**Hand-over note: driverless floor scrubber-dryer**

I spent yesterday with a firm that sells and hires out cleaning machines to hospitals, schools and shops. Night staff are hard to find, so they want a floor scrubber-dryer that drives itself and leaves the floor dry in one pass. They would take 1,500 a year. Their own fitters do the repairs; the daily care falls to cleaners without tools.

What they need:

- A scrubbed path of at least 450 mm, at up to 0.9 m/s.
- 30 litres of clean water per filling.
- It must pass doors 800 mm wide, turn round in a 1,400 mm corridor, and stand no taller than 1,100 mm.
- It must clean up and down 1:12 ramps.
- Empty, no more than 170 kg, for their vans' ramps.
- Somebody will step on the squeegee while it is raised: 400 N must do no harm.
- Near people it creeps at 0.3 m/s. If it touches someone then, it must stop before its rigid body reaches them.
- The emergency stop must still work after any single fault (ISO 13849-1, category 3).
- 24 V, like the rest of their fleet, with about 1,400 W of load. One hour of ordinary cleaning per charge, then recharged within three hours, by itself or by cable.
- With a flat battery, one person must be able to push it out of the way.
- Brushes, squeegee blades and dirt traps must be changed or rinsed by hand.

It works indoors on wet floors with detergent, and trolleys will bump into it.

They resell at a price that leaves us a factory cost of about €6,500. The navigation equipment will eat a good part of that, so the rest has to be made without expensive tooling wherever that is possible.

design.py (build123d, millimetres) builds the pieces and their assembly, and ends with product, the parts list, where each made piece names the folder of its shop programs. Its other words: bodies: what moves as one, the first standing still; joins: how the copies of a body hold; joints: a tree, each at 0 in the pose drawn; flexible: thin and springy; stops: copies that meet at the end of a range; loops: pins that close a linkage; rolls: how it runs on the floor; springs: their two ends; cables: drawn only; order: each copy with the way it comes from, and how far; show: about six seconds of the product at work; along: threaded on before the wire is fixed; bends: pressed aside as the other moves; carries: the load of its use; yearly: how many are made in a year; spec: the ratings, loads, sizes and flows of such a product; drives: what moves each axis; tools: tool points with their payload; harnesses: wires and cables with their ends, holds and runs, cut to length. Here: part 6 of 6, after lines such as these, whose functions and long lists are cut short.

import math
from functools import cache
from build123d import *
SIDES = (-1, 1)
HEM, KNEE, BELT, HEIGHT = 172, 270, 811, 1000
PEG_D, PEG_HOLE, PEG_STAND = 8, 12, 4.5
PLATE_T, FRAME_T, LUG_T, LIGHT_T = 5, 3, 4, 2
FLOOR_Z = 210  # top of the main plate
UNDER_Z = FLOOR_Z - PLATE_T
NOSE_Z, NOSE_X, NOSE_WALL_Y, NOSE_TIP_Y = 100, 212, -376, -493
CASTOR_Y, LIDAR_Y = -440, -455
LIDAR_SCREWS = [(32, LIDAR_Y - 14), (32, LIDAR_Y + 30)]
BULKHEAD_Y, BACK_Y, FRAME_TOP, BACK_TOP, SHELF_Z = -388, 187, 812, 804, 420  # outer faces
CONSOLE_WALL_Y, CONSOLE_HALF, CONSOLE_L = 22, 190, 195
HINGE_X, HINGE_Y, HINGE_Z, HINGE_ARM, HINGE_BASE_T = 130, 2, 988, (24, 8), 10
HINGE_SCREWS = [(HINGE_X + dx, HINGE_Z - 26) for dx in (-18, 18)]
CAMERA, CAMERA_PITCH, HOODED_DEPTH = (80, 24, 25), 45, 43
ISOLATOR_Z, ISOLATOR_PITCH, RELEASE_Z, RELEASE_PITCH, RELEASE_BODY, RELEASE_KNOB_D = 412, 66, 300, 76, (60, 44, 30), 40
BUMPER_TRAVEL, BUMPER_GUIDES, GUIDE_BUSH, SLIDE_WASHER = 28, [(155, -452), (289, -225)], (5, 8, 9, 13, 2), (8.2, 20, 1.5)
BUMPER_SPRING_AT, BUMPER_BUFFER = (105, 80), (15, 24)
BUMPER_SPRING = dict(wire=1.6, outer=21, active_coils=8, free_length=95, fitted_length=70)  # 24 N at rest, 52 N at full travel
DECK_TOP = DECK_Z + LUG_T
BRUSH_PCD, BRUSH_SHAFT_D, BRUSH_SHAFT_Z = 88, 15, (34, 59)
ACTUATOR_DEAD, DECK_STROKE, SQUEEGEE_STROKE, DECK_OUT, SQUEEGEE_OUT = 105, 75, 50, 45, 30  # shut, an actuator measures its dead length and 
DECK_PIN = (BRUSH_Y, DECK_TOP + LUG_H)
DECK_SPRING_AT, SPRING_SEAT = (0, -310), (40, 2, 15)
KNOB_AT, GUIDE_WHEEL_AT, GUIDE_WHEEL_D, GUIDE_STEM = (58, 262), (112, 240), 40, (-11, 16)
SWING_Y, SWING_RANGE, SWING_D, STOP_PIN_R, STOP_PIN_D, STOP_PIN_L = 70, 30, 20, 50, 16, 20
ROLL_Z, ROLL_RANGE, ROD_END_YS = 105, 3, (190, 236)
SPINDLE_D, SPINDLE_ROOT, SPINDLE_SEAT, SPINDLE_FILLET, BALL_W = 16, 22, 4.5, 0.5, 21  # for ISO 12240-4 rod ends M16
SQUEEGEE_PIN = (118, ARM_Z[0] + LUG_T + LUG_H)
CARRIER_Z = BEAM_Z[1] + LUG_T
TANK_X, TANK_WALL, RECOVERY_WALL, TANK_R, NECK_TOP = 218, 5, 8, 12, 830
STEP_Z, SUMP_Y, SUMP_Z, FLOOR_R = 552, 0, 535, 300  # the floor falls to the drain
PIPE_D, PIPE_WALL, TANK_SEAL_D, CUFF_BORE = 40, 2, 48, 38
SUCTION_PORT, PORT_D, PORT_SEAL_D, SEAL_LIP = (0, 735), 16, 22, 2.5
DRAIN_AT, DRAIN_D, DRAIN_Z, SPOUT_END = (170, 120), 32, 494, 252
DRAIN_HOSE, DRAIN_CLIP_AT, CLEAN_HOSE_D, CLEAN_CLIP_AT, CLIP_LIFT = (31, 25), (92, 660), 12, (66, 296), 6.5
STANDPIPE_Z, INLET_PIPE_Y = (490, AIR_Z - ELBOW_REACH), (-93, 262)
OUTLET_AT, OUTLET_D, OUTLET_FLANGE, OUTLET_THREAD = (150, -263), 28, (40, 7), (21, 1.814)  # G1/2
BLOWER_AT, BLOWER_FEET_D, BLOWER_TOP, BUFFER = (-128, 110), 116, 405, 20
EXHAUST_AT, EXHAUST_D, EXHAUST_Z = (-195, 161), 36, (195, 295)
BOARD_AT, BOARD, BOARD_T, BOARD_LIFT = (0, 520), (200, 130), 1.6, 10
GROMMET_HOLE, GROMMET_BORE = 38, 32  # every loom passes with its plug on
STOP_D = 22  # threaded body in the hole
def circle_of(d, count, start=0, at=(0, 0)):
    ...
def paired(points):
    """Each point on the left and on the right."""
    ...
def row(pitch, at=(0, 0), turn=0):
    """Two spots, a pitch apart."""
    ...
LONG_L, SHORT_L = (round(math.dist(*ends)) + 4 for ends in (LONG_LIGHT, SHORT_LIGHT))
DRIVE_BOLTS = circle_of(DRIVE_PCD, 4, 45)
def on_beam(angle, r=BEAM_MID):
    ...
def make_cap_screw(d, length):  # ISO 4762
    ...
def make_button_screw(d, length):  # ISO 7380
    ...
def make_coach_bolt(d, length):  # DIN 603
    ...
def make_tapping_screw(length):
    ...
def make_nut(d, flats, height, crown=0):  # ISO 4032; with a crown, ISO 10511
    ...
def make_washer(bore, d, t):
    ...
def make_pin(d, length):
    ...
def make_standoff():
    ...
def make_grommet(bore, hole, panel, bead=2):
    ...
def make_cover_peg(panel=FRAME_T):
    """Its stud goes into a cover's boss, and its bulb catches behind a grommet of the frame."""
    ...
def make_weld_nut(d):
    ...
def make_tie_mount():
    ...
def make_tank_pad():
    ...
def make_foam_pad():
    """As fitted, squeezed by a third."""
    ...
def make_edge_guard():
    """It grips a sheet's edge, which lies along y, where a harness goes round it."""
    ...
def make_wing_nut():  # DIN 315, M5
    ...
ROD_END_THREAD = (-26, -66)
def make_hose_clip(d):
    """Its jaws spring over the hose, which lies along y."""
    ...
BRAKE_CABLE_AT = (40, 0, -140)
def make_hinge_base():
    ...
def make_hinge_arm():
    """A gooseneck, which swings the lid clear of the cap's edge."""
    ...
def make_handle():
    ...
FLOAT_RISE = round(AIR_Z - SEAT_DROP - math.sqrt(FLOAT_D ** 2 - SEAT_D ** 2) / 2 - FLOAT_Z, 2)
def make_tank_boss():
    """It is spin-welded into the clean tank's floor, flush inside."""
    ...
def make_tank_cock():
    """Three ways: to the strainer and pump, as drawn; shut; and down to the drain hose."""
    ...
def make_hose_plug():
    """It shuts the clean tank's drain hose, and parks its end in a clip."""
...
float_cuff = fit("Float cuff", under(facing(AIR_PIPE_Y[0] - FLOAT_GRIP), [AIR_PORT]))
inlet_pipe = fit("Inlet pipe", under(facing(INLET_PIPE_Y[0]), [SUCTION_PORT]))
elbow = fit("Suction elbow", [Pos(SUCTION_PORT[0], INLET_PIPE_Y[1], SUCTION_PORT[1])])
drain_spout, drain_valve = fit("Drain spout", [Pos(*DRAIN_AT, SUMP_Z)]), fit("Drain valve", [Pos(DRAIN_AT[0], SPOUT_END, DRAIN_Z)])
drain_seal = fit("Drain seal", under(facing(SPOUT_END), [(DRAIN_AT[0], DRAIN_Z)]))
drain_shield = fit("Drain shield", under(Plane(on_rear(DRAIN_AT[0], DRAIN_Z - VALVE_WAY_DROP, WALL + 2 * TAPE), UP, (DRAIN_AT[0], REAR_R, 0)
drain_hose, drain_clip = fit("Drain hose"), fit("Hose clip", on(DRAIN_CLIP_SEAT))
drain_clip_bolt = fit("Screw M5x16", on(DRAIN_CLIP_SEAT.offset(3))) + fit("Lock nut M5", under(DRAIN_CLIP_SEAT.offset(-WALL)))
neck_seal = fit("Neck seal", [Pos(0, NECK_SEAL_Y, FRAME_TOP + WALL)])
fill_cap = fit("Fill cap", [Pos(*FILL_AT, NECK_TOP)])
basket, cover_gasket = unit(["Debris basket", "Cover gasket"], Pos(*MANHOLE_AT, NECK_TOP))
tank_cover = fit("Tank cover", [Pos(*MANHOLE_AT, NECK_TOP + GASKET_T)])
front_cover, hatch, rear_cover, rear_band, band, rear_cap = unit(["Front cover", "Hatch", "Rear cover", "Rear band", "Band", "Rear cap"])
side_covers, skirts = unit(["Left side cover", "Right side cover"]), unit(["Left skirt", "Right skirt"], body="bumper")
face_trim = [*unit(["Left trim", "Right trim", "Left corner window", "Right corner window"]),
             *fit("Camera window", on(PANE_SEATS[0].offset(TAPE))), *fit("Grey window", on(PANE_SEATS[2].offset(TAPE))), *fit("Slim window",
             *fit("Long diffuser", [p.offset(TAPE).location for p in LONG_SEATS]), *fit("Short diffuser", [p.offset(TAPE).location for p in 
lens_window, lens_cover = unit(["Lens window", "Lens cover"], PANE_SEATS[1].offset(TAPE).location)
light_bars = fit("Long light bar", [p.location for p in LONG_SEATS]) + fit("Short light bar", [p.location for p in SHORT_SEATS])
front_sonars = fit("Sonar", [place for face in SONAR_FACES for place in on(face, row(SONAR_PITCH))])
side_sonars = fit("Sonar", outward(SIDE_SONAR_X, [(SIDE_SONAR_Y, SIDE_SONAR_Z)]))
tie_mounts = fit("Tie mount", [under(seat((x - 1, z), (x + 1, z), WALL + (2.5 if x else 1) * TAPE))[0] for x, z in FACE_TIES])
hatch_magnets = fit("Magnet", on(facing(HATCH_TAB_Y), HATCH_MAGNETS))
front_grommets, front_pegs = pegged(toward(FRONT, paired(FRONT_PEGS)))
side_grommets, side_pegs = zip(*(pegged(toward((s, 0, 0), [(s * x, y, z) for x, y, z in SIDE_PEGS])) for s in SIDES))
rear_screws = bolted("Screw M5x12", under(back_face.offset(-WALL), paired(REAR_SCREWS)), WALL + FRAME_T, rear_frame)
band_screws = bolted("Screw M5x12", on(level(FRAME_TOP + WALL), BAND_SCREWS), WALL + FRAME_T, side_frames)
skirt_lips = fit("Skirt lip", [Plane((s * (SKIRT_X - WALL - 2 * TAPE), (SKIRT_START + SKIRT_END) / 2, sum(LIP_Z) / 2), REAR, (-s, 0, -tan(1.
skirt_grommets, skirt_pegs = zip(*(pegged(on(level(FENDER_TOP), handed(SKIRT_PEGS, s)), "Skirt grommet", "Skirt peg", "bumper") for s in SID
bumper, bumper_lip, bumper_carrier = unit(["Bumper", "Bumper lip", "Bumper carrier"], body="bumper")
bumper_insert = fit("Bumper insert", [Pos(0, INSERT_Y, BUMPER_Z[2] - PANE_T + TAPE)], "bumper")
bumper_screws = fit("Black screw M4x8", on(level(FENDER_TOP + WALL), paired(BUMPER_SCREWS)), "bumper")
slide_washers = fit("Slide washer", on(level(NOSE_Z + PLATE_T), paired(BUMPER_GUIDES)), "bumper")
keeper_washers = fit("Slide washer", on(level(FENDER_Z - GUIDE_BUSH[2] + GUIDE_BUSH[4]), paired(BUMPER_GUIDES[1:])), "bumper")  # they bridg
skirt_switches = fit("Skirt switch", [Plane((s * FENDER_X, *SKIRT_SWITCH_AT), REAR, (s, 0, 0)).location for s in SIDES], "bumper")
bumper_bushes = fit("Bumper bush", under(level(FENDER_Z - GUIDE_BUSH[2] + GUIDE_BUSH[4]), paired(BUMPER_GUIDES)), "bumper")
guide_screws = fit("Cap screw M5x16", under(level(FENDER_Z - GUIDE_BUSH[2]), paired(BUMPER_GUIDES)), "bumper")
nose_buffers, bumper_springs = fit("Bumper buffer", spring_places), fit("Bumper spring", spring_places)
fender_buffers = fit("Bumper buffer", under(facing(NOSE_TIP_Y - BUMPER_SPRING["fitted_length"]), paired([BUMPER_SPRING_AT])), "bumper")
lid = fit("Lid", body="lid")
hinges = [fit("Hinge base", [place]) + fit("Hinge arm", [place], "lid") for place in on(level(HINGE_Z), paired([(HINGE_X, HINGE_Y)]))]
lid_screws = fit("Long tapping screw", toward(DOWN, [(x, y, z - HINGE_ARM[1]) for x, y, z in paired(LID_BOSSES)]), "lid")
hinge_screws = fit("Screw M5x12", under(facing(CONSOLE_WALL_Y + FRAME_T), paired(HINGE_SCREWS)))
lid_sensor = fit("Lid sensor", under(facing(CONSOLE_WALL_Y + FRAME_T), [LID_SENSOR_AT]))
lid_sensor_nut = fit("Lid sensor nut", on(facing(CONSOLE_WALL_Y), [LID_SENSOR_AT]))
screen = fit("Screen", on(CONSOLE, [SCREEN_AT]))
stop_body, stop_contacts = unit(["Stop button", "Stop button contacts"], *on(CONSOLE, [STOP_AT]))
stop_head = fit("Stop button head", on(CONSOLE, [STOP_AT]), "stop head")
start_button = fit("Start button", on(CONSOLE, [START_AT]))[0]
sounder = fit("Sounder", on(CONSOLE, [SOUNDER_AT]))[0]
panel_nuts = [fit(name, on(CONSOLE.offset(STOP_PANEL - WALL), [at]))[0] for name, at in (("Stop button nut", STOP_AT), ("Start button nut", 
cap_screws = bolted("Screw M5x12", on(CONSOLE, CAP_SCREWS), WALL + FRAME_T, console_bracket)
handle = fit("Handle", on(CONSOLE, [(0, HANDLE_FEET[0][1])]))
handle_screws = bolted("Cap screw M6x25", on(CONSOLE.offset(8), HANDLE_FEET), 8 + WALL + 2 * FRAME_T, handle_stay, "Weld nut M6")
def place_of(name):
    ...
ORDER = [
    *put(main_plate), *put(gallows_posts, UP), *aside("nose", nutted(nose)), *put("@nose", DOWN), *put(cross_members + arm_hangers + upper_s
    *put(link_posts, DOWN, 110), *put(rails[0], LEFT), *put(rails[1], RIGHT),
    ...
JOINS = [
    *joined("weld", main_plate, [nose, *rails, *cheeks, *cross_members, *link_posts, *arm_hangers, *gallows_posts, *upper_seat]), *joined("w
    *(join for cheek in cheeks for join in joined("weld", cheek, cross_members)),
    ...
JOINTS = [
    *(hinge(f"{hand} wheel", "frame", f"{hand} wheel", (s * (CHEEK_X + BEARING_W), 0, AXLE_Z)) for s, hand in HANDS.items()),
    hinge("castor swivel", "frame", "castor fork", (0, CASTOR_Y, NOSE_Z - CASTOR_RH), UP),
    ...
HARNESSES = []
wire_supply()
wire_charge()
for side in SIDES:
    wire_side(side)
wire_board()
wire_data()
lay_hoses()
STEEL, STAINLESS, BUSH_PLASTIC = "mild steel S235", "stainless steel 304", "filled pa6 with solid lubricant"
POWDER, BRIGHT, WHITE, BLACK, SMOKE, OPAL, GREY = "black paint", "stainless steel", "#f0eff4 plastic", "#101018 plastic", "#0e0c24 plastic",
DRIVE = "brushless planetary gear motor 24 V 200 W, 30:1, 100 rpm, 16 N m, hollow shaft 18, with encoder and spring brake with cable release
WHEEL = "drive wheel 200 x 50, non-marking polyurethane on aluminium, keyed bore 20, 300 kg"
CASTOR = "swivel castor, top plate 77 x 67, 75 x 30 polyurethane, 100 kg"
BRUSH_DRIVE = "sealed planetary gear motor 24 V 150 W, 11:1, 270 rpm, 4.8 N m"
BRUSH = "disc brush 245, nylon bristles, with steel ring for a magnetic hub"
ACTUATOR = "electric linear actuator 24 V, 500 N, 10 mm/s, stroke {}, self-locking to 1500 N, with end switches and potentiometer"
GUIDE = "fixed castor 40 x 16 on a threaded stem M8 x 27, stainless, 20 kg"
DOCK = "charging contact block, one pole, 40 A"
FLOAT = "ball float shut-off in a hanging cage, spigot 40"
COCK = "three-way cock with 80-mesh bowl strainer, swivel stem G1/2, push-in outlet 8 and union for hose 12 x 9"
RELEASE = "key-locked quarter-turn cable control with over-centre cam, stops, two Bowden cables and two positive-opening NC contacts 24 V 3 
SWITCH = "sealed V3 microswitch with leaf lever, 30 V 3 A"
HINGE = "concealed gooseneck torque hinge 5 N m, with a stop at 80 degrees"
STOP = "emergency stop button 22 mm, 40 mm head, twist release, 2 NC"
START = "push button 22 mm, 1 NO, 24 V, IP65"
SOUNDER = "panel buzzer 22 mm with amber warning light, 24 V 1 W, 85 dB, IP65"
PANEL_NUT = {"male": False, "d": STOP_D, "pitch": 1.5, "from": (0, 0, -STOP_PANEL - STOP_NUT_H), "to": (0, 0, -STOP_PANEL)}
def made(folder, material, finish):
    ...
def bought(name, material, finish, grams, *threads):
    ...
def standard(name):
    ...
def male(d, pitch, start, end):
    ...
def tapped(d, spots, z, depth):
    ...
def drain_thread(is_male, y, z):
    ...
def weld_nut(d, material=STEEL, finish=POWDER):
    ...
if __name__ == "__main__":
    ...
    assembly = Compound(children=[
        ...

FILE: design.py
        *placed("Hose clip", make_hose_clip(DRAIN_HOSE[0])),  # Hose clip
        *placed("Small hose clip", make_hose_clip(CLEAN_HOSE_D)),  # Small hose clip
        *placed("Hose plug", make_hose_plug()),  # Hose plug
        *placed("Tank boss", make_tank_boss()),  # Tank boss
        *placed("Tank cock", make_tank_cock()),  # Tank cock
        *placed("Strainer", make_strainer()),  # Strainer
        *placed("Level sensor", make_level_sensor(TANK_WALL)),  # Level sensor
        *placed("Long level sensor", make_level_sensor(RECOVERY_WALL)),  # Long level sensor
        *placed("Pump", make_pump()),  # Pump
        *placed("Water valve", make_water_valve()),  # Water valve
        *placed("Battery", make_battery()),  # Battery
        *placed("Main fuse", make_main_fuse()),  # Main fuse
        *placed("Contactor", make_contactor()),  # Contactor
        *placed("Fuse box", make_fuse_box()),  # Fuse box
        *placed("Main switch", make_main_switch()),  # Main switch
        *placed("Dock block", make_dock_block()),  # Dock block
        *placed("Dock contact", make_dock_contact()),  # Dock contact
        *placed("Charge diode", make_charge_diode()),  # Charge diode
        *placed("Charge socket", make_charge_socket()),  # Charge socket
        *placed("Wheel driver", make_wheel_driver()),  # Wheel driver
        *placed("Brush driver", make_brush_driver()),  # Brush driver
        *placed("Computer", make_computer()),  # Computer
        *placed("Screen", make_screen()),  # Screen
        *placed("Depth camera", make_camera()),  # Depth camera
        *placed("Floor camera", make_camera(36)),  # Floor camera
        *placed("Rear camera", make_camera()),  # Rear camera
        *placed("Lidar", make_lidar()),  # Lidar
        *placed("Cliff sensor", make_range_sensor()),  # Cliff sensor
        *placed("Corner sensor", make_corner_sensor()),  # Corner sensor
        *placed("Sonar", make_sonar()),  # Sonar
        *placed("Long light bar", make_light_bar(LONG_L)),  # Long light bar
        *placed("Short light bar", make_light_bar(SHORT_L)),  # Short light bar
        *placed("Bumper switch", make_bumper_switch()),  # Bumper switch
        *placed("Switch lever", make_switch_lever()),  # Switch lever
        *placed("Skirt switch", make_skirt_switch()),  # Skirt switch
        *placed("Lid sensor", make_lid_sensor()),  # Lid sensor
        *placed("Lid sensor nut", make_nut(8, 13, 4)),  # Lid sensor nut
        *placed("Hinge base", make_hinge_base()),  # Hinge base
        *placed("Hinge arm", make_hinge_arm()),  # Hinge arm
        *placed("Handle", make_handle()),  # Handle
        *placed("Stop button", make_stop_body()),  # Stop button
        *placed("Stop button head", make_stop_head()),  # Stop button head
        *placed("Stop button nut", make_stop_nut()),  # Stop button nut
        *placed("Stop button contacts", make_stop_contacts()),  # Stop button contacts
        *placed("Start button", make_start_button()),  # Start button
        *placed("Start button nut", make_stop_nut()),  # Start button nut
        *placed("Sounder", make_sounder()),  # Sounder
        *placed("Sounder nut", make_stop_nut()),  # Sounder nut
        *placed("Chassis grommet", make_grommet(GROMMET_BORE, GROMMET_HOLE, PLATE_T)),  # Chassis grommet
        *placed("Frame grommet", make_grommet(GROMMET_BORE, GROMMET_HOLE, FRAME_T)),  # Frame grommet
        *placed("Edge guard", make_edge_guard()),  # Edge guard
        *placed("Tank seal", make_grommet(PIPE_D - 0.8, TANK_SEAL_D + 1.2, RECOVERY_WALL)),  # Tank seal
        *placed("Port seal", make_grommet(PORT_D - 0.6, PORT_SEAL_D + 0.8, TANK_WALL, 0.8)),  # Port seal
        *placed("Long port seal", make_grommet(PORT_D - 0.6, PORT_SEAL_D + 0.8, RECOVERY_WALL, 0.8)),  # Long port seal
        *placed("Peg grommet", make_grommet(PEG_D, PEG_HOLE, FRAME_T, 0.8)),  # Peg grommet
        *placed("Cover peg", make_cover_peg()),  # Cover peg
        *placed("Skirt grommet", make_grommet(PEG_D, PEG_HOLE, LUG_T, 0.8)),  # Skirt grommet
        *placed("Skirt peg", make_cover_peg(LUG_T)),  # Skirt peg
        *placed("Tie mount", make_tie_mount()),  # Tie mount
        *placed("Tank pad", make_tank_pad()),  # Tank pad
        *placed("Foam pad", make_foam_pad()),  # Foam pad
        *placed("Weld nut M5", make_weld_nut(5)),  # Weld nut M5
        *placed("Weld nut M6", make_weld_nut(6)),  # Weld nut M6
        *placed("Weld nut M8", make_weld_nut(8)),  # Weld nut M8
        *placed("Stainless weld nut", make_weld_nut(8)),  # Stainless weld nut
        *placed("Clinch stud", make_pin(4, 16)),  # Clinch stud
        *placed("Lock nut M4", make_nut(4, 7, 3.2, 1.8)),  # Lock nut M4
        *placed("Standoff", make_standoff()),  # Standoff
        *placed("Washer M8", make_washer(8.4, 24, 2)),  # Washer M8
        *placed("Washer M6", make_washer(6.4, 18, 1.6)),  # Washer M6
        *placed("Nut M8", make_nut(8, 13, 6.8)),  # Nut M8
        *placed("Thin nut M8", make_nut(8, 13, 4)),  # Thin nut M8
        *placed("Thin nut M16", make_nut(16, 24, 8)),  # Thin nut M16
        *placed("Wing nut M5", make_wing_nut()),  # Wing nut M5
        *placed("Lock nut M5", make_nut(5, 8, 4.7, 1.5)),  # Lock nut M5
        *placed("Long tapping screw", make_tapping_screw(19)),  # Long tapping screw
        *placed("Screw M3x6", make_button_screw(3, 6)),  # Screw M3x6
        *placed("Screw M4x8", make_button_screw(4, 8)),  # Screw M4x8
        *placed("Black screw M4x8", make_button_screw(4, 8)),  # Black screw M4x8
        *placed("Screw M4x10", make_button_screw(4, 10)),  # Screw M4x10
        *placed("Screw M4x12", make_button_screw(4, 12)),  # Screw M4x12
        *placed("Screw M4x16", make_button_screw(4, 16)),  # Screw M4x16
        *placed("Screw M5x8", make_button_screw(5, 8)),  # Screw M5x8
        *placed("Screw M5x10", make_button_screw(5, 10)),  # Screw M5x10
        *placed("Screw M5x12", make_button_screw(5, 12)),  # Screw M5x12
        *placed("Screw M5x16", make_button_screw(5, 16)),  # Screw M5x16
        *placed("Coach bolt M5x50", make_coach_bolt(5, 50)),  # Coach bolt M5x50
        *placed("Screw M6x12", make_button_screw(6, 12)),  # Screw M6x12
        *placed("Screw M8x16", make_button_screw(8, 16)),  # Screw M8x16
        *placed("Cap screw M3x16", make_cap_screw(3, 16)),  # Cap screw M3x16
        *placed("Cap screw M5x16", make_cap_screw(5, 16)),  # Cap screw M5x16
        *placed("Cap screw M6x25", make_cap_screw(6, 25)),  # Cap screw M6x25
        *placed("Cap screw M8x16", make_cap_screw(8, 16)),  # Cap screw M8x16
        *placed("Cap screw M8x25", make_cap_screw(8, 25)),  # Cap screw M8x25
    ])

product = {
    "name": "Driverless floor scrubber-dryer",
    "yearly": 1500,
    "pieces": {
        "Main plate": made("main_plate", STEEL, POWDER),
        "Nose": made("nose", STEEL, POWDER),
        "Bumper carrier": made("bumper_carrier", STEEL, POWDER),
        "Left rail": made("left_rail", STEEL, POWDER),
        "Right rail": made("right_rail", STEEL, POWDER),
        "Cheek": made("cheek", STEEL, POWDER),
        "Cross member": made("cross_member", STEEL, POWDER),
        "Link post": made("link_post", STEEL, POWDER),
        "Arm hanger": made("arm_hanger", STEEL, POWDER),
        "Deck gallows": made("deck_gallows", STEEL, POWDER),
        "Squeegee gallows": made("squeegee_gallows", STEEL, POWDER),
        "Left frame": made("left_frame", STEEL, POWDER),
        "Right frame": made("right_frame", STEEL, POWDER),
        "Bulkhead": made("bulkhead", STEEL, POWDER),
        "Shelf": made("shelf", STEEL, POWDER),
        "Rear frame": made("rear_frame", STEEL, POWDER),
        "Handle stay": made("handle_stay", STEEL, POWDER),
        "Upper spring seat": made("upper_spring_seat", STEEL, POWDER),
        "Console bracket": made("console_bracket", STEEL, POWDER),
        "Lower camera bracket": made("lower_camera_bracket", STEEL, POWDER),
        "Upper camera bracket": made("upper_camera_bracket", STEEL, POWDER),
        "Rear camera bracket": made("rear_camera_bracket", STEEL, POWDER),
        "Battery strap": made("battery_strap", STEEL, POWDER),
        "Exhaust baffle": made("exhaust_baffle", STAINLESS, BRIGHT),
        "Axle": made("axle", STAINLESS, BRIGHT),
        "Deck plate": made("deck_plate", STAINLESS, BRIGHT),
        "Deck upright": made("deck_upright", STAINLESS, BRIGHT),
        "Clevis lug": made("clevis_lug", STAINLESS, BRIGHT),
        "Link": made("link", STAINLESS, BRIGHT),
        "Skirt clamp": made("skirt_clamp", STAINLESS, BRIGHT),
        "Lift arm": made("lift_arm", STAINLESS, BRIGHT),
        "Swing post": made("swing_post", STAINLESS, BRIGHT),
        "Post collar": made("post_collar", STAINLESS, BRIGHT),
        "Stop pin": made("stop_pin", STAINLESS, BRIGHT),
        "Carrier": made("carrier", STAINLESS, BRIGHT),
        "Swing hub": made("swing_hub", STAINLESS, BRIGHT),
        "Roll spindle": made("roll_spindle", STAINLESS, BRIGHT),
        "Roll stop": made("roll_stop", STAINLESS, BRIGHT),
        "Quadrant": made("quadrant", STAINLESS, BRIGHT),
        "Squeegee plate": made("squeegee_plate", STAINLESS, BRIGHT),
        "Spigot": made("spigot", STAINLESS, BRIGHT),
        "Front strap": made("front_strap", STAINLESS, BRIGHT),
        "Rear strap": made("rear_strap", STAINLESS, BRIGHT),
        "Bumper spring": made("bumper_spring", STAINLESS, BRIGHT),
        "Deck spring": made("deck_spring", STAINLESS, BRIGHT),
        "Lower spring seat": made("lower_spring_seat", STAINLESS, BRIGHT),
        "Bearing housing": made("bearing_housing", "aluminium 6061-T6", "aluminium"),
        "Brush hub": made("brush_hub", "aluminium 6061-T6", "aluminium"),
        "Splash skirt": made("splash_skirt", "rubber EPDM", "black rubber"),
        "Squeegee beam": made("squeegee_beam", "PP", "black plastic"),
        "Front blade": made("front_blade", "rubber NR", "black rubber"),
        "Rear blade": made("rear_blade", "rubber NR", "black rubber"),
        "End flap": made("end_flap", "rubber NR", "black rubber"),
        "Clean tank": made("clean_tank", "HDPE", "#5b8fc7 plastic"),
        "Recovery tank": made("recovery_tank", "HDPE", "#85888c plastic"),
        "Standpipe": made("standpipe", "PVC", "grey plastic"),
        "Air pipe": made("air_pipe", "PVC", "grey plastic"),
        "Inlet pipe": made("inlet_pipe", "HDPE", "black plastic"),
        "Fill cap": made("fill_cap", "TPU", "blue plastic"),
        "Tank cover": made("tank_cover", "PC", "clear"),
        "Cover gasket": made("cover_gasket", "foam", "black rubber"),
        "Neck seal": made("neck_seal", "rubber EPDM", "black rubber"),
        "Drain shield": made("drain_shield", "rubber EPDM", "black rubber"),
        "Controller board": made("controller_board", "FR4", "green"),
        "Front cover": made("front_cover", "PC-ABS", WHITE),
        "Hatch": made("hatch", "PC-ABS", WHITE),
        "Left side cover": made("left_side_cover", "PC-ABS", WHITE),
        "Right side cover": made("right_side_cover", "PC-ABS", WHITE),
        "Rear cover": made("rear_cover", "PC-ABS", WHITE),
        "Rear cap": made("rear_cap", "PC-ABS", WHITE),
        "Lid": made("lid", "PC-ABS", WHITE),
        "Bumper": made("bumper", "PC-ABS", WHITE),
        "Left skirt": made("left_skirt", "PC-ABS", WHITE),
        "Right skirt": made("right_skirt", "PC-ABS", WHITE),
        "Band": made("band", "PC-ABS", BLACK),
        "Rear band": made("rear_band", "PC-ABS", BLACK),
        "Left trim": made("left_trim", "PC-ABS", BLACK),
        "Right trim": made("right_trim", "PC-ABS", BLACK),
        "Left corner window": made("left_corner_window", "PC", SMOKE),
        "Right corner window": made("right_corner_window", "PC", SMOKE),
        "Camera window": made("camera_window", "acrylic", SMOKE),
        "Slim window": made("slim_window", "acrylic", SMOKE),
        "Bumper insert": made("bumper_insert", "acrylic", SMOKE),
        "Long diffuser": made("long_diffuser", "acrylic", OPAL),
        "Short diffuser": made("short_diffuser", "acrylic", OPAL),
        "Bumper lip": made("bumper_lip", "rubber EPDM", "black rubber"),
        "Skirt lip": made("skirt_lip", "rubber EPDM", "black rubber"),
        "Grey window": made("camera_window", "acrylic", GREY),
        "Lens window": made("lens_window", "acrylic", GREY),
        "Lens cover": made("lens_cover", "acrylic", SMOKE),
        "Drive gearbox": bought(DRIVE, "aluminium", "aluminium", 1700, *tapped(8, DRIVE_BOLTS, -PLATE_T, -16)),
        "Drive output": bought(DRIVE, "steel", "bright steel", 190),
        "Drive motor": bought(DRIVE, "aluminium", "black paint", 1900),
        "Drive brake": bought(DRIVE, "steel", "zinc steel", 650),
        "Drive encoder": bought(DRIVE, "pa6", "black plastic", 40),
        "Brake release": bought(RELEASE, "PA6-GF30", "black plastic", 180),
        "Release knob": bought(RELEASE, "PA6-GF30", "yellow plastic", 45),
        "Wheel centre": bought(WHEEL, "aluminium", "dark grey paint", 1000),
        "Tyre": bought(WHEEL, "polyurethane", "grey rubber", 480),
        "Bearing outer ring": {"bought": "BEARING 6204"},
        "Bearing inner ring": {"bought": "BEARING 6204"},
        "Bore circlip": bought("bore circlip DIN 472 47 x 1.75, groove 49.5 x 1.85", "spring steel", "blackened spring steel", 6.5),
        "Shaft circlip": bought("retaining ring for a 20 shaft, DIN 471", "spring steel", "blackened spring steel", 1.3),
        "Lip seal": bought("rotary shaft seal 25 x 47 x 7, type A, nbr", "rubber NBR", "black rubber", 18),
        "Axle key": bought("feather key 6 x 6 x 20, DIN 6885 A", "steel C45", "bright steel", 5.3),
        "Brush key": bought("parallel key DIN6885 A 5 x 5 x 16, stainless", STAINLESS, BRIGHT, 3),
        "Castor plate": bought(CASTOR, "zinc steel", "zinc steel", 153),
        "Castor fork": bought(CASTOR, "zinc steel", "zinc steel", 194),
        "Castor wheel": bought(CASTOR, "rubber", "grey", 104),
        "Brush gearbox": bought(BRUSH_DRIVE, "aluminium", "aluminium", 1400, *tapped(6, circle_of(BRUSH_PCD, 4, 45), DECK_TOP, 12)),
        "Brush motor": bought(BRUSH_DRIVE, "steel", "black paint", 2600),
        "Brush shaft": bought(BRUSH_DRIVE, "stainless steel", BRIGHT, 120, *tapped(6, [(0, 0)], BRUSH_SHAFT_Z[0], 14)),
        "Brush back": bought(BRUSH, "PP", "#d9a441 plastic", 520),
        "Brush ring": bought(BRUSH, "steel", "zinc steel", 60),
        "Bristles": bought(BRUSH, "PA6", "white plastic", 220),
        "Driving pin": standard("ISO2338 6x16"),
        "Magnet": {"bought": "MAGNET 10x3"},
        "Nozzle": bought("bulkhead push-in fitting M10 x 1 for 8 mm hose", "brass", "nickel", 20, male(10, 1, 0, -12)),
        "Nozzle nut": standard("ISO4035 M10x1"),
        "Actuator": bought(ACTUATOR.format(SQUEEGEE_STROKE), "aluminium and zinc", "aluminium", 670),
        "Actuator rod": bought(ACTUATOR.format(SQUEEGEE_STROKE), "stainless steel", "chrome", 217),
        "Long actuator": bought(ACTUATOR.format(DECK_STROKE), "aluminium and zinc", "aluminium", 705),
        "Long actuator rod": bought(ACTUATOR.format(DECK_STROKE), "stainless steel", "chrome", 260),
        "Pivot bush": bought("flanged plain bush 10 x 12 x 10, flange 18, plastic", BUSH_PLASTIC, "dark grey plastic", 0.7),
        "Arm bush": bought("flanged plain bush 10 x 12 x 7, flange 18, plastic", BUSH_PLASTIC, "dark grey plastic", 0.6),
        "Swing bush": bought("flanged plain bush 20 x 23 x 16.5, flange 30, plastic", BUSH_PLASTIC, "dark grey plastic", 3.1),
        "Rod end": bought("rod end M16, male, right-hand, bore 16, ISO 12240-4, stainless", STAINLESS, BRIGHT, 205, male(SPINDLE_D, 2, *ROD_END_THREAD)),
        "Bumper bush": bought("flanged bush 5 x 8 x 9, flange 13, sintered bronze", "bronze", "bronze", 3),
        "Slide washer": bought("thrust washer 8 x 20 x 1.5, plastic", BUSH_PLASTIC, "dark grey plastic", 0.5),
        "Bumper buffer": bought("rubber stop buffer 15 x 24, stud M4 x 6", "rubber NR", "black rubber", 7, male(4, 0.7, 0, -6)),
        "Pivot screw": bought("shoulder screw 10 x 10, M8, ISO 7379, stainless", STAINLESS, BRIGHT, 20, male(8, 1.25, 0, -13)),
        "Roller screw": bought("shoulder screw 10 x 20, M8, ISO 7379, hardened, zinc flake", "alloy steel 42CrMo4", "zinc steel", 27, male(8, 1.25, 0, -13)),
        "Clevis screw": bought("shoulder screw 6 x 30, M5, ISO 7379, hardened, zinc flake", "alloy steel 42CrMo4", "zinc steel", 10, male(5, 0.8, 0, -9.5)),
        "Wall roller": bought("wall roller 70 x 24, bore 10, polyurethane", "polyurethane", "grey plastic", 93),
        "Guide fork": bought(GUIDE, "stainless steel", BRIGHT, 42, male(8, 1.25, *GUIDE_STEM)),
        "Guide wheel": bought(GUIDE, "polyurethane", "grey plastic", 22),
        "Star knob": bought("star knob 40, M8x20 stainless stud, DIN 6336", "pa6, glass-filled", "yellow plastic", 30, male(8, 1.25, 0, -20)),
        "Hose cuff": bought("cuff of the 38 mm suction hose", "rubber EPDM", "black rubber", 40),
        "Blower hose": bought("corrugated hose 38 x 115 with two cuffs", "rubber EPDM", "black rubber", 50),
        "Exhaust hose": bought("rubber hose 34 x 40, 115 long", "rubber EPDM", "black rubber", 48),

        "Muffler": bought("oval filter element 110 x 56 x 50, wall 8, open-cell foam 30 ppi, washable", "foam", "black rubber", 4),
        "Inlet sleeve": bought("spin-weld tank sleeve for PE pipe 40, flange 68", "HDPE", "#85888c plastic", 40),
        "Suction elbow": bought("elbow cuff of the 38 mm suction hose", "rubber EPDM", "black rubber", 100),
        "Blower": bought("bypass suction blower 24 V 400 W, brushless, with soft-start driver and exhaust elbow", "aluminium", "aluminium", 2800, *tapped(6, circle_of(BLOWER_FEET_D, 3, 90), FLOOR_Z + BUFFER, 8)),
        "Rubber mount": bought("rubber buffer mount 20 x 20 M6, short stud and tapped hole", "rubber NR", "black rubber", 18, male(6, 1, BUFFER, BUFFER + 8), *tapped(6, [(0, 0)], 0, 9)),
        "Float valve": bought(FLOAT, "PP", "black plastic", 95),
        "Float ball": bought(FLOAT, "PP", "white plastic", 22),
        "Float cuff": bought("rubber sleeve 38 x 44, 36 long", "rubber EPDM", "black rubber", 16),
        "Air elbow": bought("PVC elbow 90 degrees, cement sockets 40", "PVC", "grey plastic", 65),
        "Debris basket": bought("debris basket 112 x 150, stainless mesh", STAINLESS, BRIGHT, 150),
        "Drain valve": bought("angle ball valve DN25, M32 x 1.5, with hose tail", "PP", "dark grey plastic", 95, drain_thread(False, 0, 0)),
        "Drain seal": bought("flat seal 25 x 32 x 2, EPDM", "rubber EPDM", "black rubber", 0.8),
        "Drain spout": bought("weld-in tank outlet elbow 32, long leg, M32 x 1.5", "HDPE", "#85888c plastic", 55, drain_thread(True, SPOUT_END - DRAIN_AT[1], DRAIN_Z - SUMP_Z)),
        "Drain hose": bought("corrugated drain hose 25 x 610 with a cuff", "rubber EPDM", "black rubber", 150),
        "Hose clip": bought("snap-in pipe clip 31", "PP", "black plastic", 4),
        "Small hose clip": bought("snap-in pipe clip 12", "PP", "black plastic", 2),
        "Hose plug": bought("blanking plug with union for hose 12 x 9", "PP", "black plastic", 5),
        "Tank boss": bought("spin-weld tank boss G1/2", "HDPE", "white plastic", 7, {**male(*OUTLET_THREAD, 0, OUTLET_FLANGE[1] + TANK_WALL), "male": False}),
        "Tank cock": bought(COCK, "PP", "dark grey plastic", 50, male(*OUTLET_THREAD, 0, 11)),
        "Strainer": bought(COCK, "PP", "white plastic", 40),
        "Level sensor": bought("optical level sensor 5 V, barbed spigot 16", "PPSU", "black plastic", 10),
        "Long level sensor": bought("optical level sensor 5 V, long barbed spigot 16", "PPSU", "black plastic", 11),
        "Pump": bought("diaphragm pump 24 V 20 W, 0.1 to 0.5 l/min", "PP", "black plastic", 650),
        "Water valve": bought("solenoid water valve 24 V 5 W, closed at rest, two outlets", "PA6", "white plastic", 160),
        "Battery": bought("LiFePO4 battery 25.6 V 60 Ah, 100 A, with BMS, protection, thermistor and CAN", "ABS", "#27405e plastic", 16000),
        "Main fuse": bought("fuse holder with 70 A bolt-down fuse, 58 V", "PA6-GF30", "black plastic", 60),
        "Contactor": bought("DC contactor 100 A, coil 24 V 4 W, with mirror contact", "PA6-GF30", "black plastic", 400),
        "Fuse box": bought("sealed blade fuse box 32 V with negative bus: control 7.5 A, charge 40 A; switched: wheels 30 A, brushes 20 A, blower 25 A, precharge 3 A", "PBT-GF30", "dark grey plastic", 300),
        "Main switch": bought("battery isolator switch 48 V 100 A", "PA6-GF30", "red plastic", 150),
        "Dock block": bought(DOCK, "PA6-GF30", "black plastic", 190),
        "Dock contact": bought(DOCK, "copper", "nickel", 80),
        "Charge diode": bought("ideal diode module 60 V 50 A", "PA6-GF30", "black plastic", 70),
        "Charge socket": bought("panel socket SB50 with AWG8 leads", "PC", "red plastic", 60),
        "Wheel driver": bought("two-axis brushless servo driver 24 V, 2 x 20 A peak, CAN, with brake outputs, two-channel STO and a quick-stop input", "aluminium", "black paint", 480),
        "Brush driver": bought("two-channel DC motor driver 24 V, 2 x 20 A peak, CAN, current sensing", "aluminium", "black paint", 450),
        "Computer": bought("fanless navigation computer 24 V 40 W with Wi-Fi, CAN, PoE and inertial unit", "aluminium", "aluminium", 1000),
        "Screen": bought("7 inch touch screen, USB-C, 5 V 5 W, IP65", "glass", "black plastic", 380),
        "Depth camera": bought("depth camera 80 x 24, USB-C, 5 V 2.5 W", "aluminium", "dark grey paint", 75, *tapped(3, row(CAMERA_PITCH), 0, 6)),
        "Floor camera": bought("depth camera 80 x 24 with hood, USB-C, 5 V 2.5 W", "aluminium", "dark grey paint", 90, *tapped(3, row(CAMERA_PITCH), 0, 6)),
        "Rear camera": bought("depth camera 80 x 24, IP65, USB-C, 5 V 2.5 W", "aluminium", "dark grey paint", 80, *tapped(3, row(CAMERA_PITCH), 0, 6)),
        "Lidar": bought("planar lidar 25 m, Ethernet with PoE, 4 W", "aluminium", "black plastic", 450, *tapped(5, [(x, y - LIDAR_Y) for x, y in paired(LIDAR_SCREWS)], 0, -9)),
        "Cliff sensor": bought("laser cliff sensor 5 V, switching output", "ABS", "black plastic", 12),
        "Corner sensor": bought("time-of-flight range sensor 5 V", "ABS", "black plastic", 14),
        "Sonar": bought("sealed ultrasonic sensor 5 V in a sleeve", "ABS", "#d9d8de plastic", 8),
        "Long light bar": bought("LED light bar 24 V 3 W, blue-white", "PC", "white plastic", 25),
        "Short light bar": bought("LED light bar 24 V 1 W, blue-white", "PC", "white plastic", 7),
        "Bumper switch": bought(SWITCH, "PBT-GF30", "black plastic", 9),
        "Switch lever": {**bought(SWITCH, "stainless spring steel 301", BRIGHT, 0.27), "flexible": True},
        "Skirt switch": bought("self-adhesive safety ribbon switch 270 x 12 x 4, 5 N, 30 V, IP67, with 8k2 end resistor", "PVC", "yellow plastic", 22),
        "Lid sensor": bought("all-metal (factor 1) inductive proximity sensor M8, range 2 on aluminium, 24 V, PNP", "brass", "nickel", 15, male(8, 1, 0, -16)),
        "Lid sensor nut": standard("ISO4035 M8x1"),
        "Hinge base": bought(HINGE, "aluminium", "black paint", 85, *({"male": False, "d": 5, "pitch": 0.8, "from": (x - HINGE_X, CONSOLE_WALL_Y - HINGE_Y, z - HINGE_Z), "to": (x - HINGE_X, CONSOLE_WALL_Y - HINGE_Y - HINGE_BASE_T, z - HINGE_Z)} for x, z in HINGE_SCREWS)),
        "Hinge arm": bought(HINGE, "aluminium", "black paint", 115),
        "Handle": bought("bridge handle, 300 between screws", "PA6-GF30", "dark grey plastic", 220),
        "Stop button": bought(STOP, "pa6", "black plastic", 14, male(STOP_D, 1.5, -0.5, -13)),
        "Stop button head": bought(STOP, "pa6", "red plastic", 14),
        "Stop button nut": bought(STOP, "pa6", "grey plastic", 4, PANEL_NUT),
        "Stop button contacts": bought(STOP, "pa6", "grey plastic", 28),
        "Start button": bought(START, "stainless steel", BRIGHT, 35, male(STOP_D, 1.5, -0.5, -32)),
        "Start button nut": bought(START, "pa6", "grey plastic", 4, PANEL_NUT),
        "Sounder": bought(SOUNDER, "PC", "orange plastic", 25, male(STOP_D, 1.5, -0.5, -32)),
        "Sounder nut": bought(SOUNDER, "pa6", "grey plastic", 4, PANEL_NUT),
        "Chassis grommet": bought("rubber grommet 38 x 32 x 5", "rubber EPDM", "black rubber", 5),
        "Frame grommet": bought("rubber grommet 38 x 32 x 3", "rubber EPDM", "black rubber", 4),
        "Edge guard": bought("clip-on edge guard for 3 mm sheet, 50 long", "PVC", "black plastic", 4),
        "Tank seal": bought("tank grommet seal for 40 mm pipe, EPDM", "rubber EPDM", "black rubber", 8),
        "Port seal": bought("tank grommet seal for a 16 mm spigot, EPDM", "rubber EPDM", "black rubber", 3),
        "Long port seal": bought("tank grommet seal for a 16 mm spigot, wall 8, EPDM", "rubber EPDM", "black rubber", 4),
        "Peg grommet": bought("push-in grommet for a cover peg 8, hole 12, panel 3", "rubber EPDM", "black rubber", 0.8),
        "Cover peg": bought("bulb-headed cover peg 8, with thread-forming stud 4.2 x 11", STAINLESS, BRIGHT, 8, male(4.2, -1.4, 0, -11)),
        "Skirt grommet": bought("push-in grommet for a cover peg 8, hole 12, panel 4", "rubber EPDM", "black rubber", 0.9),
        "Skirt peg": bought("bulb-headed cover peg 8 for panel 4, with thread-forming stud 4.2 x 11", STAINLESS, BRIGHT, 8, male(4.2, -1.4, 0, -11)),
        "Tie mount": bought("self-adhesive cable tie mount 19 x 19", "PA6", "white plastic", 0.8),
        "Tank pad": {"bought": "FOOT 25x10"},
        "Foam pad": bought("self-adhesive foam pad 15 x 25 x 6", "foam", "black rubber", 0.3),
        "Weld nut M5": weld_nut(5),
        "Weld nut M6": weld_nut(6),
        "Weld nut M8": weld_nut(8),
        "Stainless weld nut": weld_nut(8, STAINLESS, BRIGHT),
        "Clinch stud": {"bought": "STUD M4x16"},
        "Lock nut M4": standard("ISO10511 M4"),
        "Standoff": bought("hexagon standoff M3 x 10, male 6", "brass", "nickel", 2, male(3, 0.5, 0, -6), *tapped(3, [(0, 0)], BOARD_LIFT, -7)),
        "Washer M8": bought("large washer ISO 7093 M8 x 24, stainless", STAINLESS, BRIGHT, 6),
        "Washer M6": bought("large washer ISO 7093 M6 x 18, stainless", STAINLESS, BRIGHT, 3),
        "Nut M8": standard("ISO4032 M8"),
        "Thin nut M8": standard("ISO4035 M8"),
        "Thin nut M16": standard("ISO4035 M16"),
        "Wing nut M5": bought("wing nut M5, DIN 315, span 26, stainless", STAINLESS, BRIGHT, 5, *tapped(5, [(0, 0)], 0, 6.5)),
        "Lock nut M5": standard("ISO7040 M5"),
        "Long tapping screw": standard("TAPPING 4.2x19"),
        "Screw M3x6": standard("ISO7380 M3x6"),
        "Screw M4x8": standard("ISO7380 M4x8"),
        "Black screw M4x8": {**standard("ISO7380 M4x8"), "finish": "blackened steel"},
        "Screw M4x10": standard("ISO7380 M4x10"),
        "Screw M4x12": standard("ISO7380 M4x12"),
        "Screw M4x16": standard("ISO7380 M4x16"),
        "Screw M5x8": standard("ISO7380 M5x8"),
        "Screw M5x10": standard("ISO7380 M5x10"),
        "Screw M5x12": standard("ISO7380 M5x12"),
        "Screw M5x16": standard("ISO7380 M5x16"),
        "Coach bolt M5x50": bought("coach bolt DIN 603 M5 x 50, stainless", STAINLESS, BRIGHT, 9, male(5, 0.8, -34, -50)),
        "Screw M6x12": standard("ISO7380 M6x12"),
        "Screw M8x16": standard("ISO7380 M8x16"),
        "Cap screw M3x16": standard("ISO4762 M3x16"),
        "Cap screw M5x16": standard("ISO4762 M5x16"),
        "Cap screw M6x25": standard("ISO4762 M6x25"),
        "Cap screw M8x16": standard("ISO4762 M8x16"),
        "Cap screw M8x25": standard("ISO4762 M8x25"),
    },
    "bodies": BODIES,
    "joins": JOINS,
    "joints": JOINTS,
    "loops": [*({"between": [link["body"], "deck"], "at": link["tip"], "axis": RIGHT} for link in links[1:]),
              {"between": ["deck rod", "deck"], "at": (0, *DECK_PIN), "axis": RIGHT}, {"between": ["squeegee rod", "arm"], "at": (0, *SQUEEGEE_PIN), "axis": RIGHT}],
    "stops": [*({"joint": "squeegee swing", "at": s * SWING_RANGE, "between": quadrant + stop_pin} for s in SIDES),
              *({"joint": "squeegee roll", "at": s * ROLL_RANGE, "between": [carrier, *roll_stop]} for s in SIDES),
              *({"joint": "bumper", "at": at, "between": [bumper_bushes[0], nose]} for at in (0, BUMPER_TRAVEL)), *({"joint": "float", "at": at, "between": float_valve} for at in (0, FLOAT_RISE))],
    "springs": [*({"copy": name, "from": ["frame", (x, NOSE_TIP_Y, z)], "to": ["bumper", (x, NOSE_TIP_Y - BUMPER_SPRING["fitted_length"], z)]}
                  for name, (x, z) in zip(bumper_springs, paired([BUMPER_SPRING_AT]))),
                {"copy": deck_spring[0], "from": ["deck", (*DECK_SPRING_AT, DECK_TOP)], "to": ["frame", (*DECK_SPRING_AT, UNDER_Z)]}],
    "bends": [list(pair) for pair in zip(switch_levers + nose_buffers, guide_screws[:2] + fender_buffers)],
    "cables": [{"d": 5, "finish": "black plastic", "through": [["frame", (s * 18, BACK_Y + 18, RELEASE_Z - RELEASE_BODY[1] / 2), DOWN], ["frame", (s * 40, 206, 218), (0.5 * s, 0, -1)],
                                                               ["frame", (s * 75, 160, 186), FRONT], ["frame", (s * 66, 50, 190), FRONT],
                                                               ["frame", tuple(place_of(d["motor"][2]).from_local_coords(BRAKE_CABLE_AT)), DOWN]]} for s, d in zip(SIDES, drives)],
    "rolls": {"along": FRONT, "wheels": [["left wheel", "Tyre-1"], ["right wheel", "Tyre-2"], ["castor wheel", "Castor wheel-1"]]},
    "drives": [*({"joint": f"{hand} wheel", "by": [d["motor"][0], d["motor"][-1]], "rated": 16, "peak": 32, "speed": 570, "brake": True} for hand, d in zip(HANDS.values(), drives)),
               *({"joint": f"{hand} brush", "by": [b["motor"][0], b["motor"][-1]], "rated": 4.8, "peak": 10, "speed": 1620} for hand, b in zip(HANDS.values(), brushes)),
               *({"joint": joint, "by": lift["actuator"], "rated": 500, "peak": 500, "speed": 10} for joint, lift in (("deck lift", deck_lift), ("squeegee lift", squeegee_lift)))],
    "tools": [{"on": clean_tank, "at": (0, -190, 550), "payload_kg": 30}],
    "harnesses": HARNESSES,
    "order": ORDER,
    "carries": [{"on": [shelf], "newtons": 600}],  # the water of both tanks, full
    "show": [{"move": {"deck lift": 40, "squeegee lift": 28, "lid": 70}, "seconds": 1.5},
             {"move": {"deck lift": 0, "squeegee lift": 0, "lid": 0}, "light": True, "seconds": 1.5},
             {"move": {"roll": 400, "left brush": 1620, "right brush": -1620, "squeegee swing": 15}, "seconds": 1.5, "steady": True},
             {"move": {"roll": 800, "left brush": 3240, "right brush": -3240, "squeegee swing": 0}, "seconds": 1.5, "steady": True}],
    "spec": {"grams": 140000, "size": [None, None, HEIGHT], "volts": 24, "watts": 1400,
             "loads": [{"on": squeegee_plate, "newtons": 400, "way": DOWN, "at": (*on_beam(4), CARRIER_Z)}],  # a foot on the squeegee
             # The air's way is 25 wide or more, but for the eight narrow slots of the float's cage
             "flows": [{"of": "air", "bar": 0.15, "in": (0, INLET_PIPE_Y[1] + 42, SUCTION_PORT[1] - 60), "out": (*EXHAUST_AT, EXHAUST_Z[0] + 5), "bore": 8,
                        "open": {"float": 0}, "shut": {"float": FLOAT_RISE}}]},
}
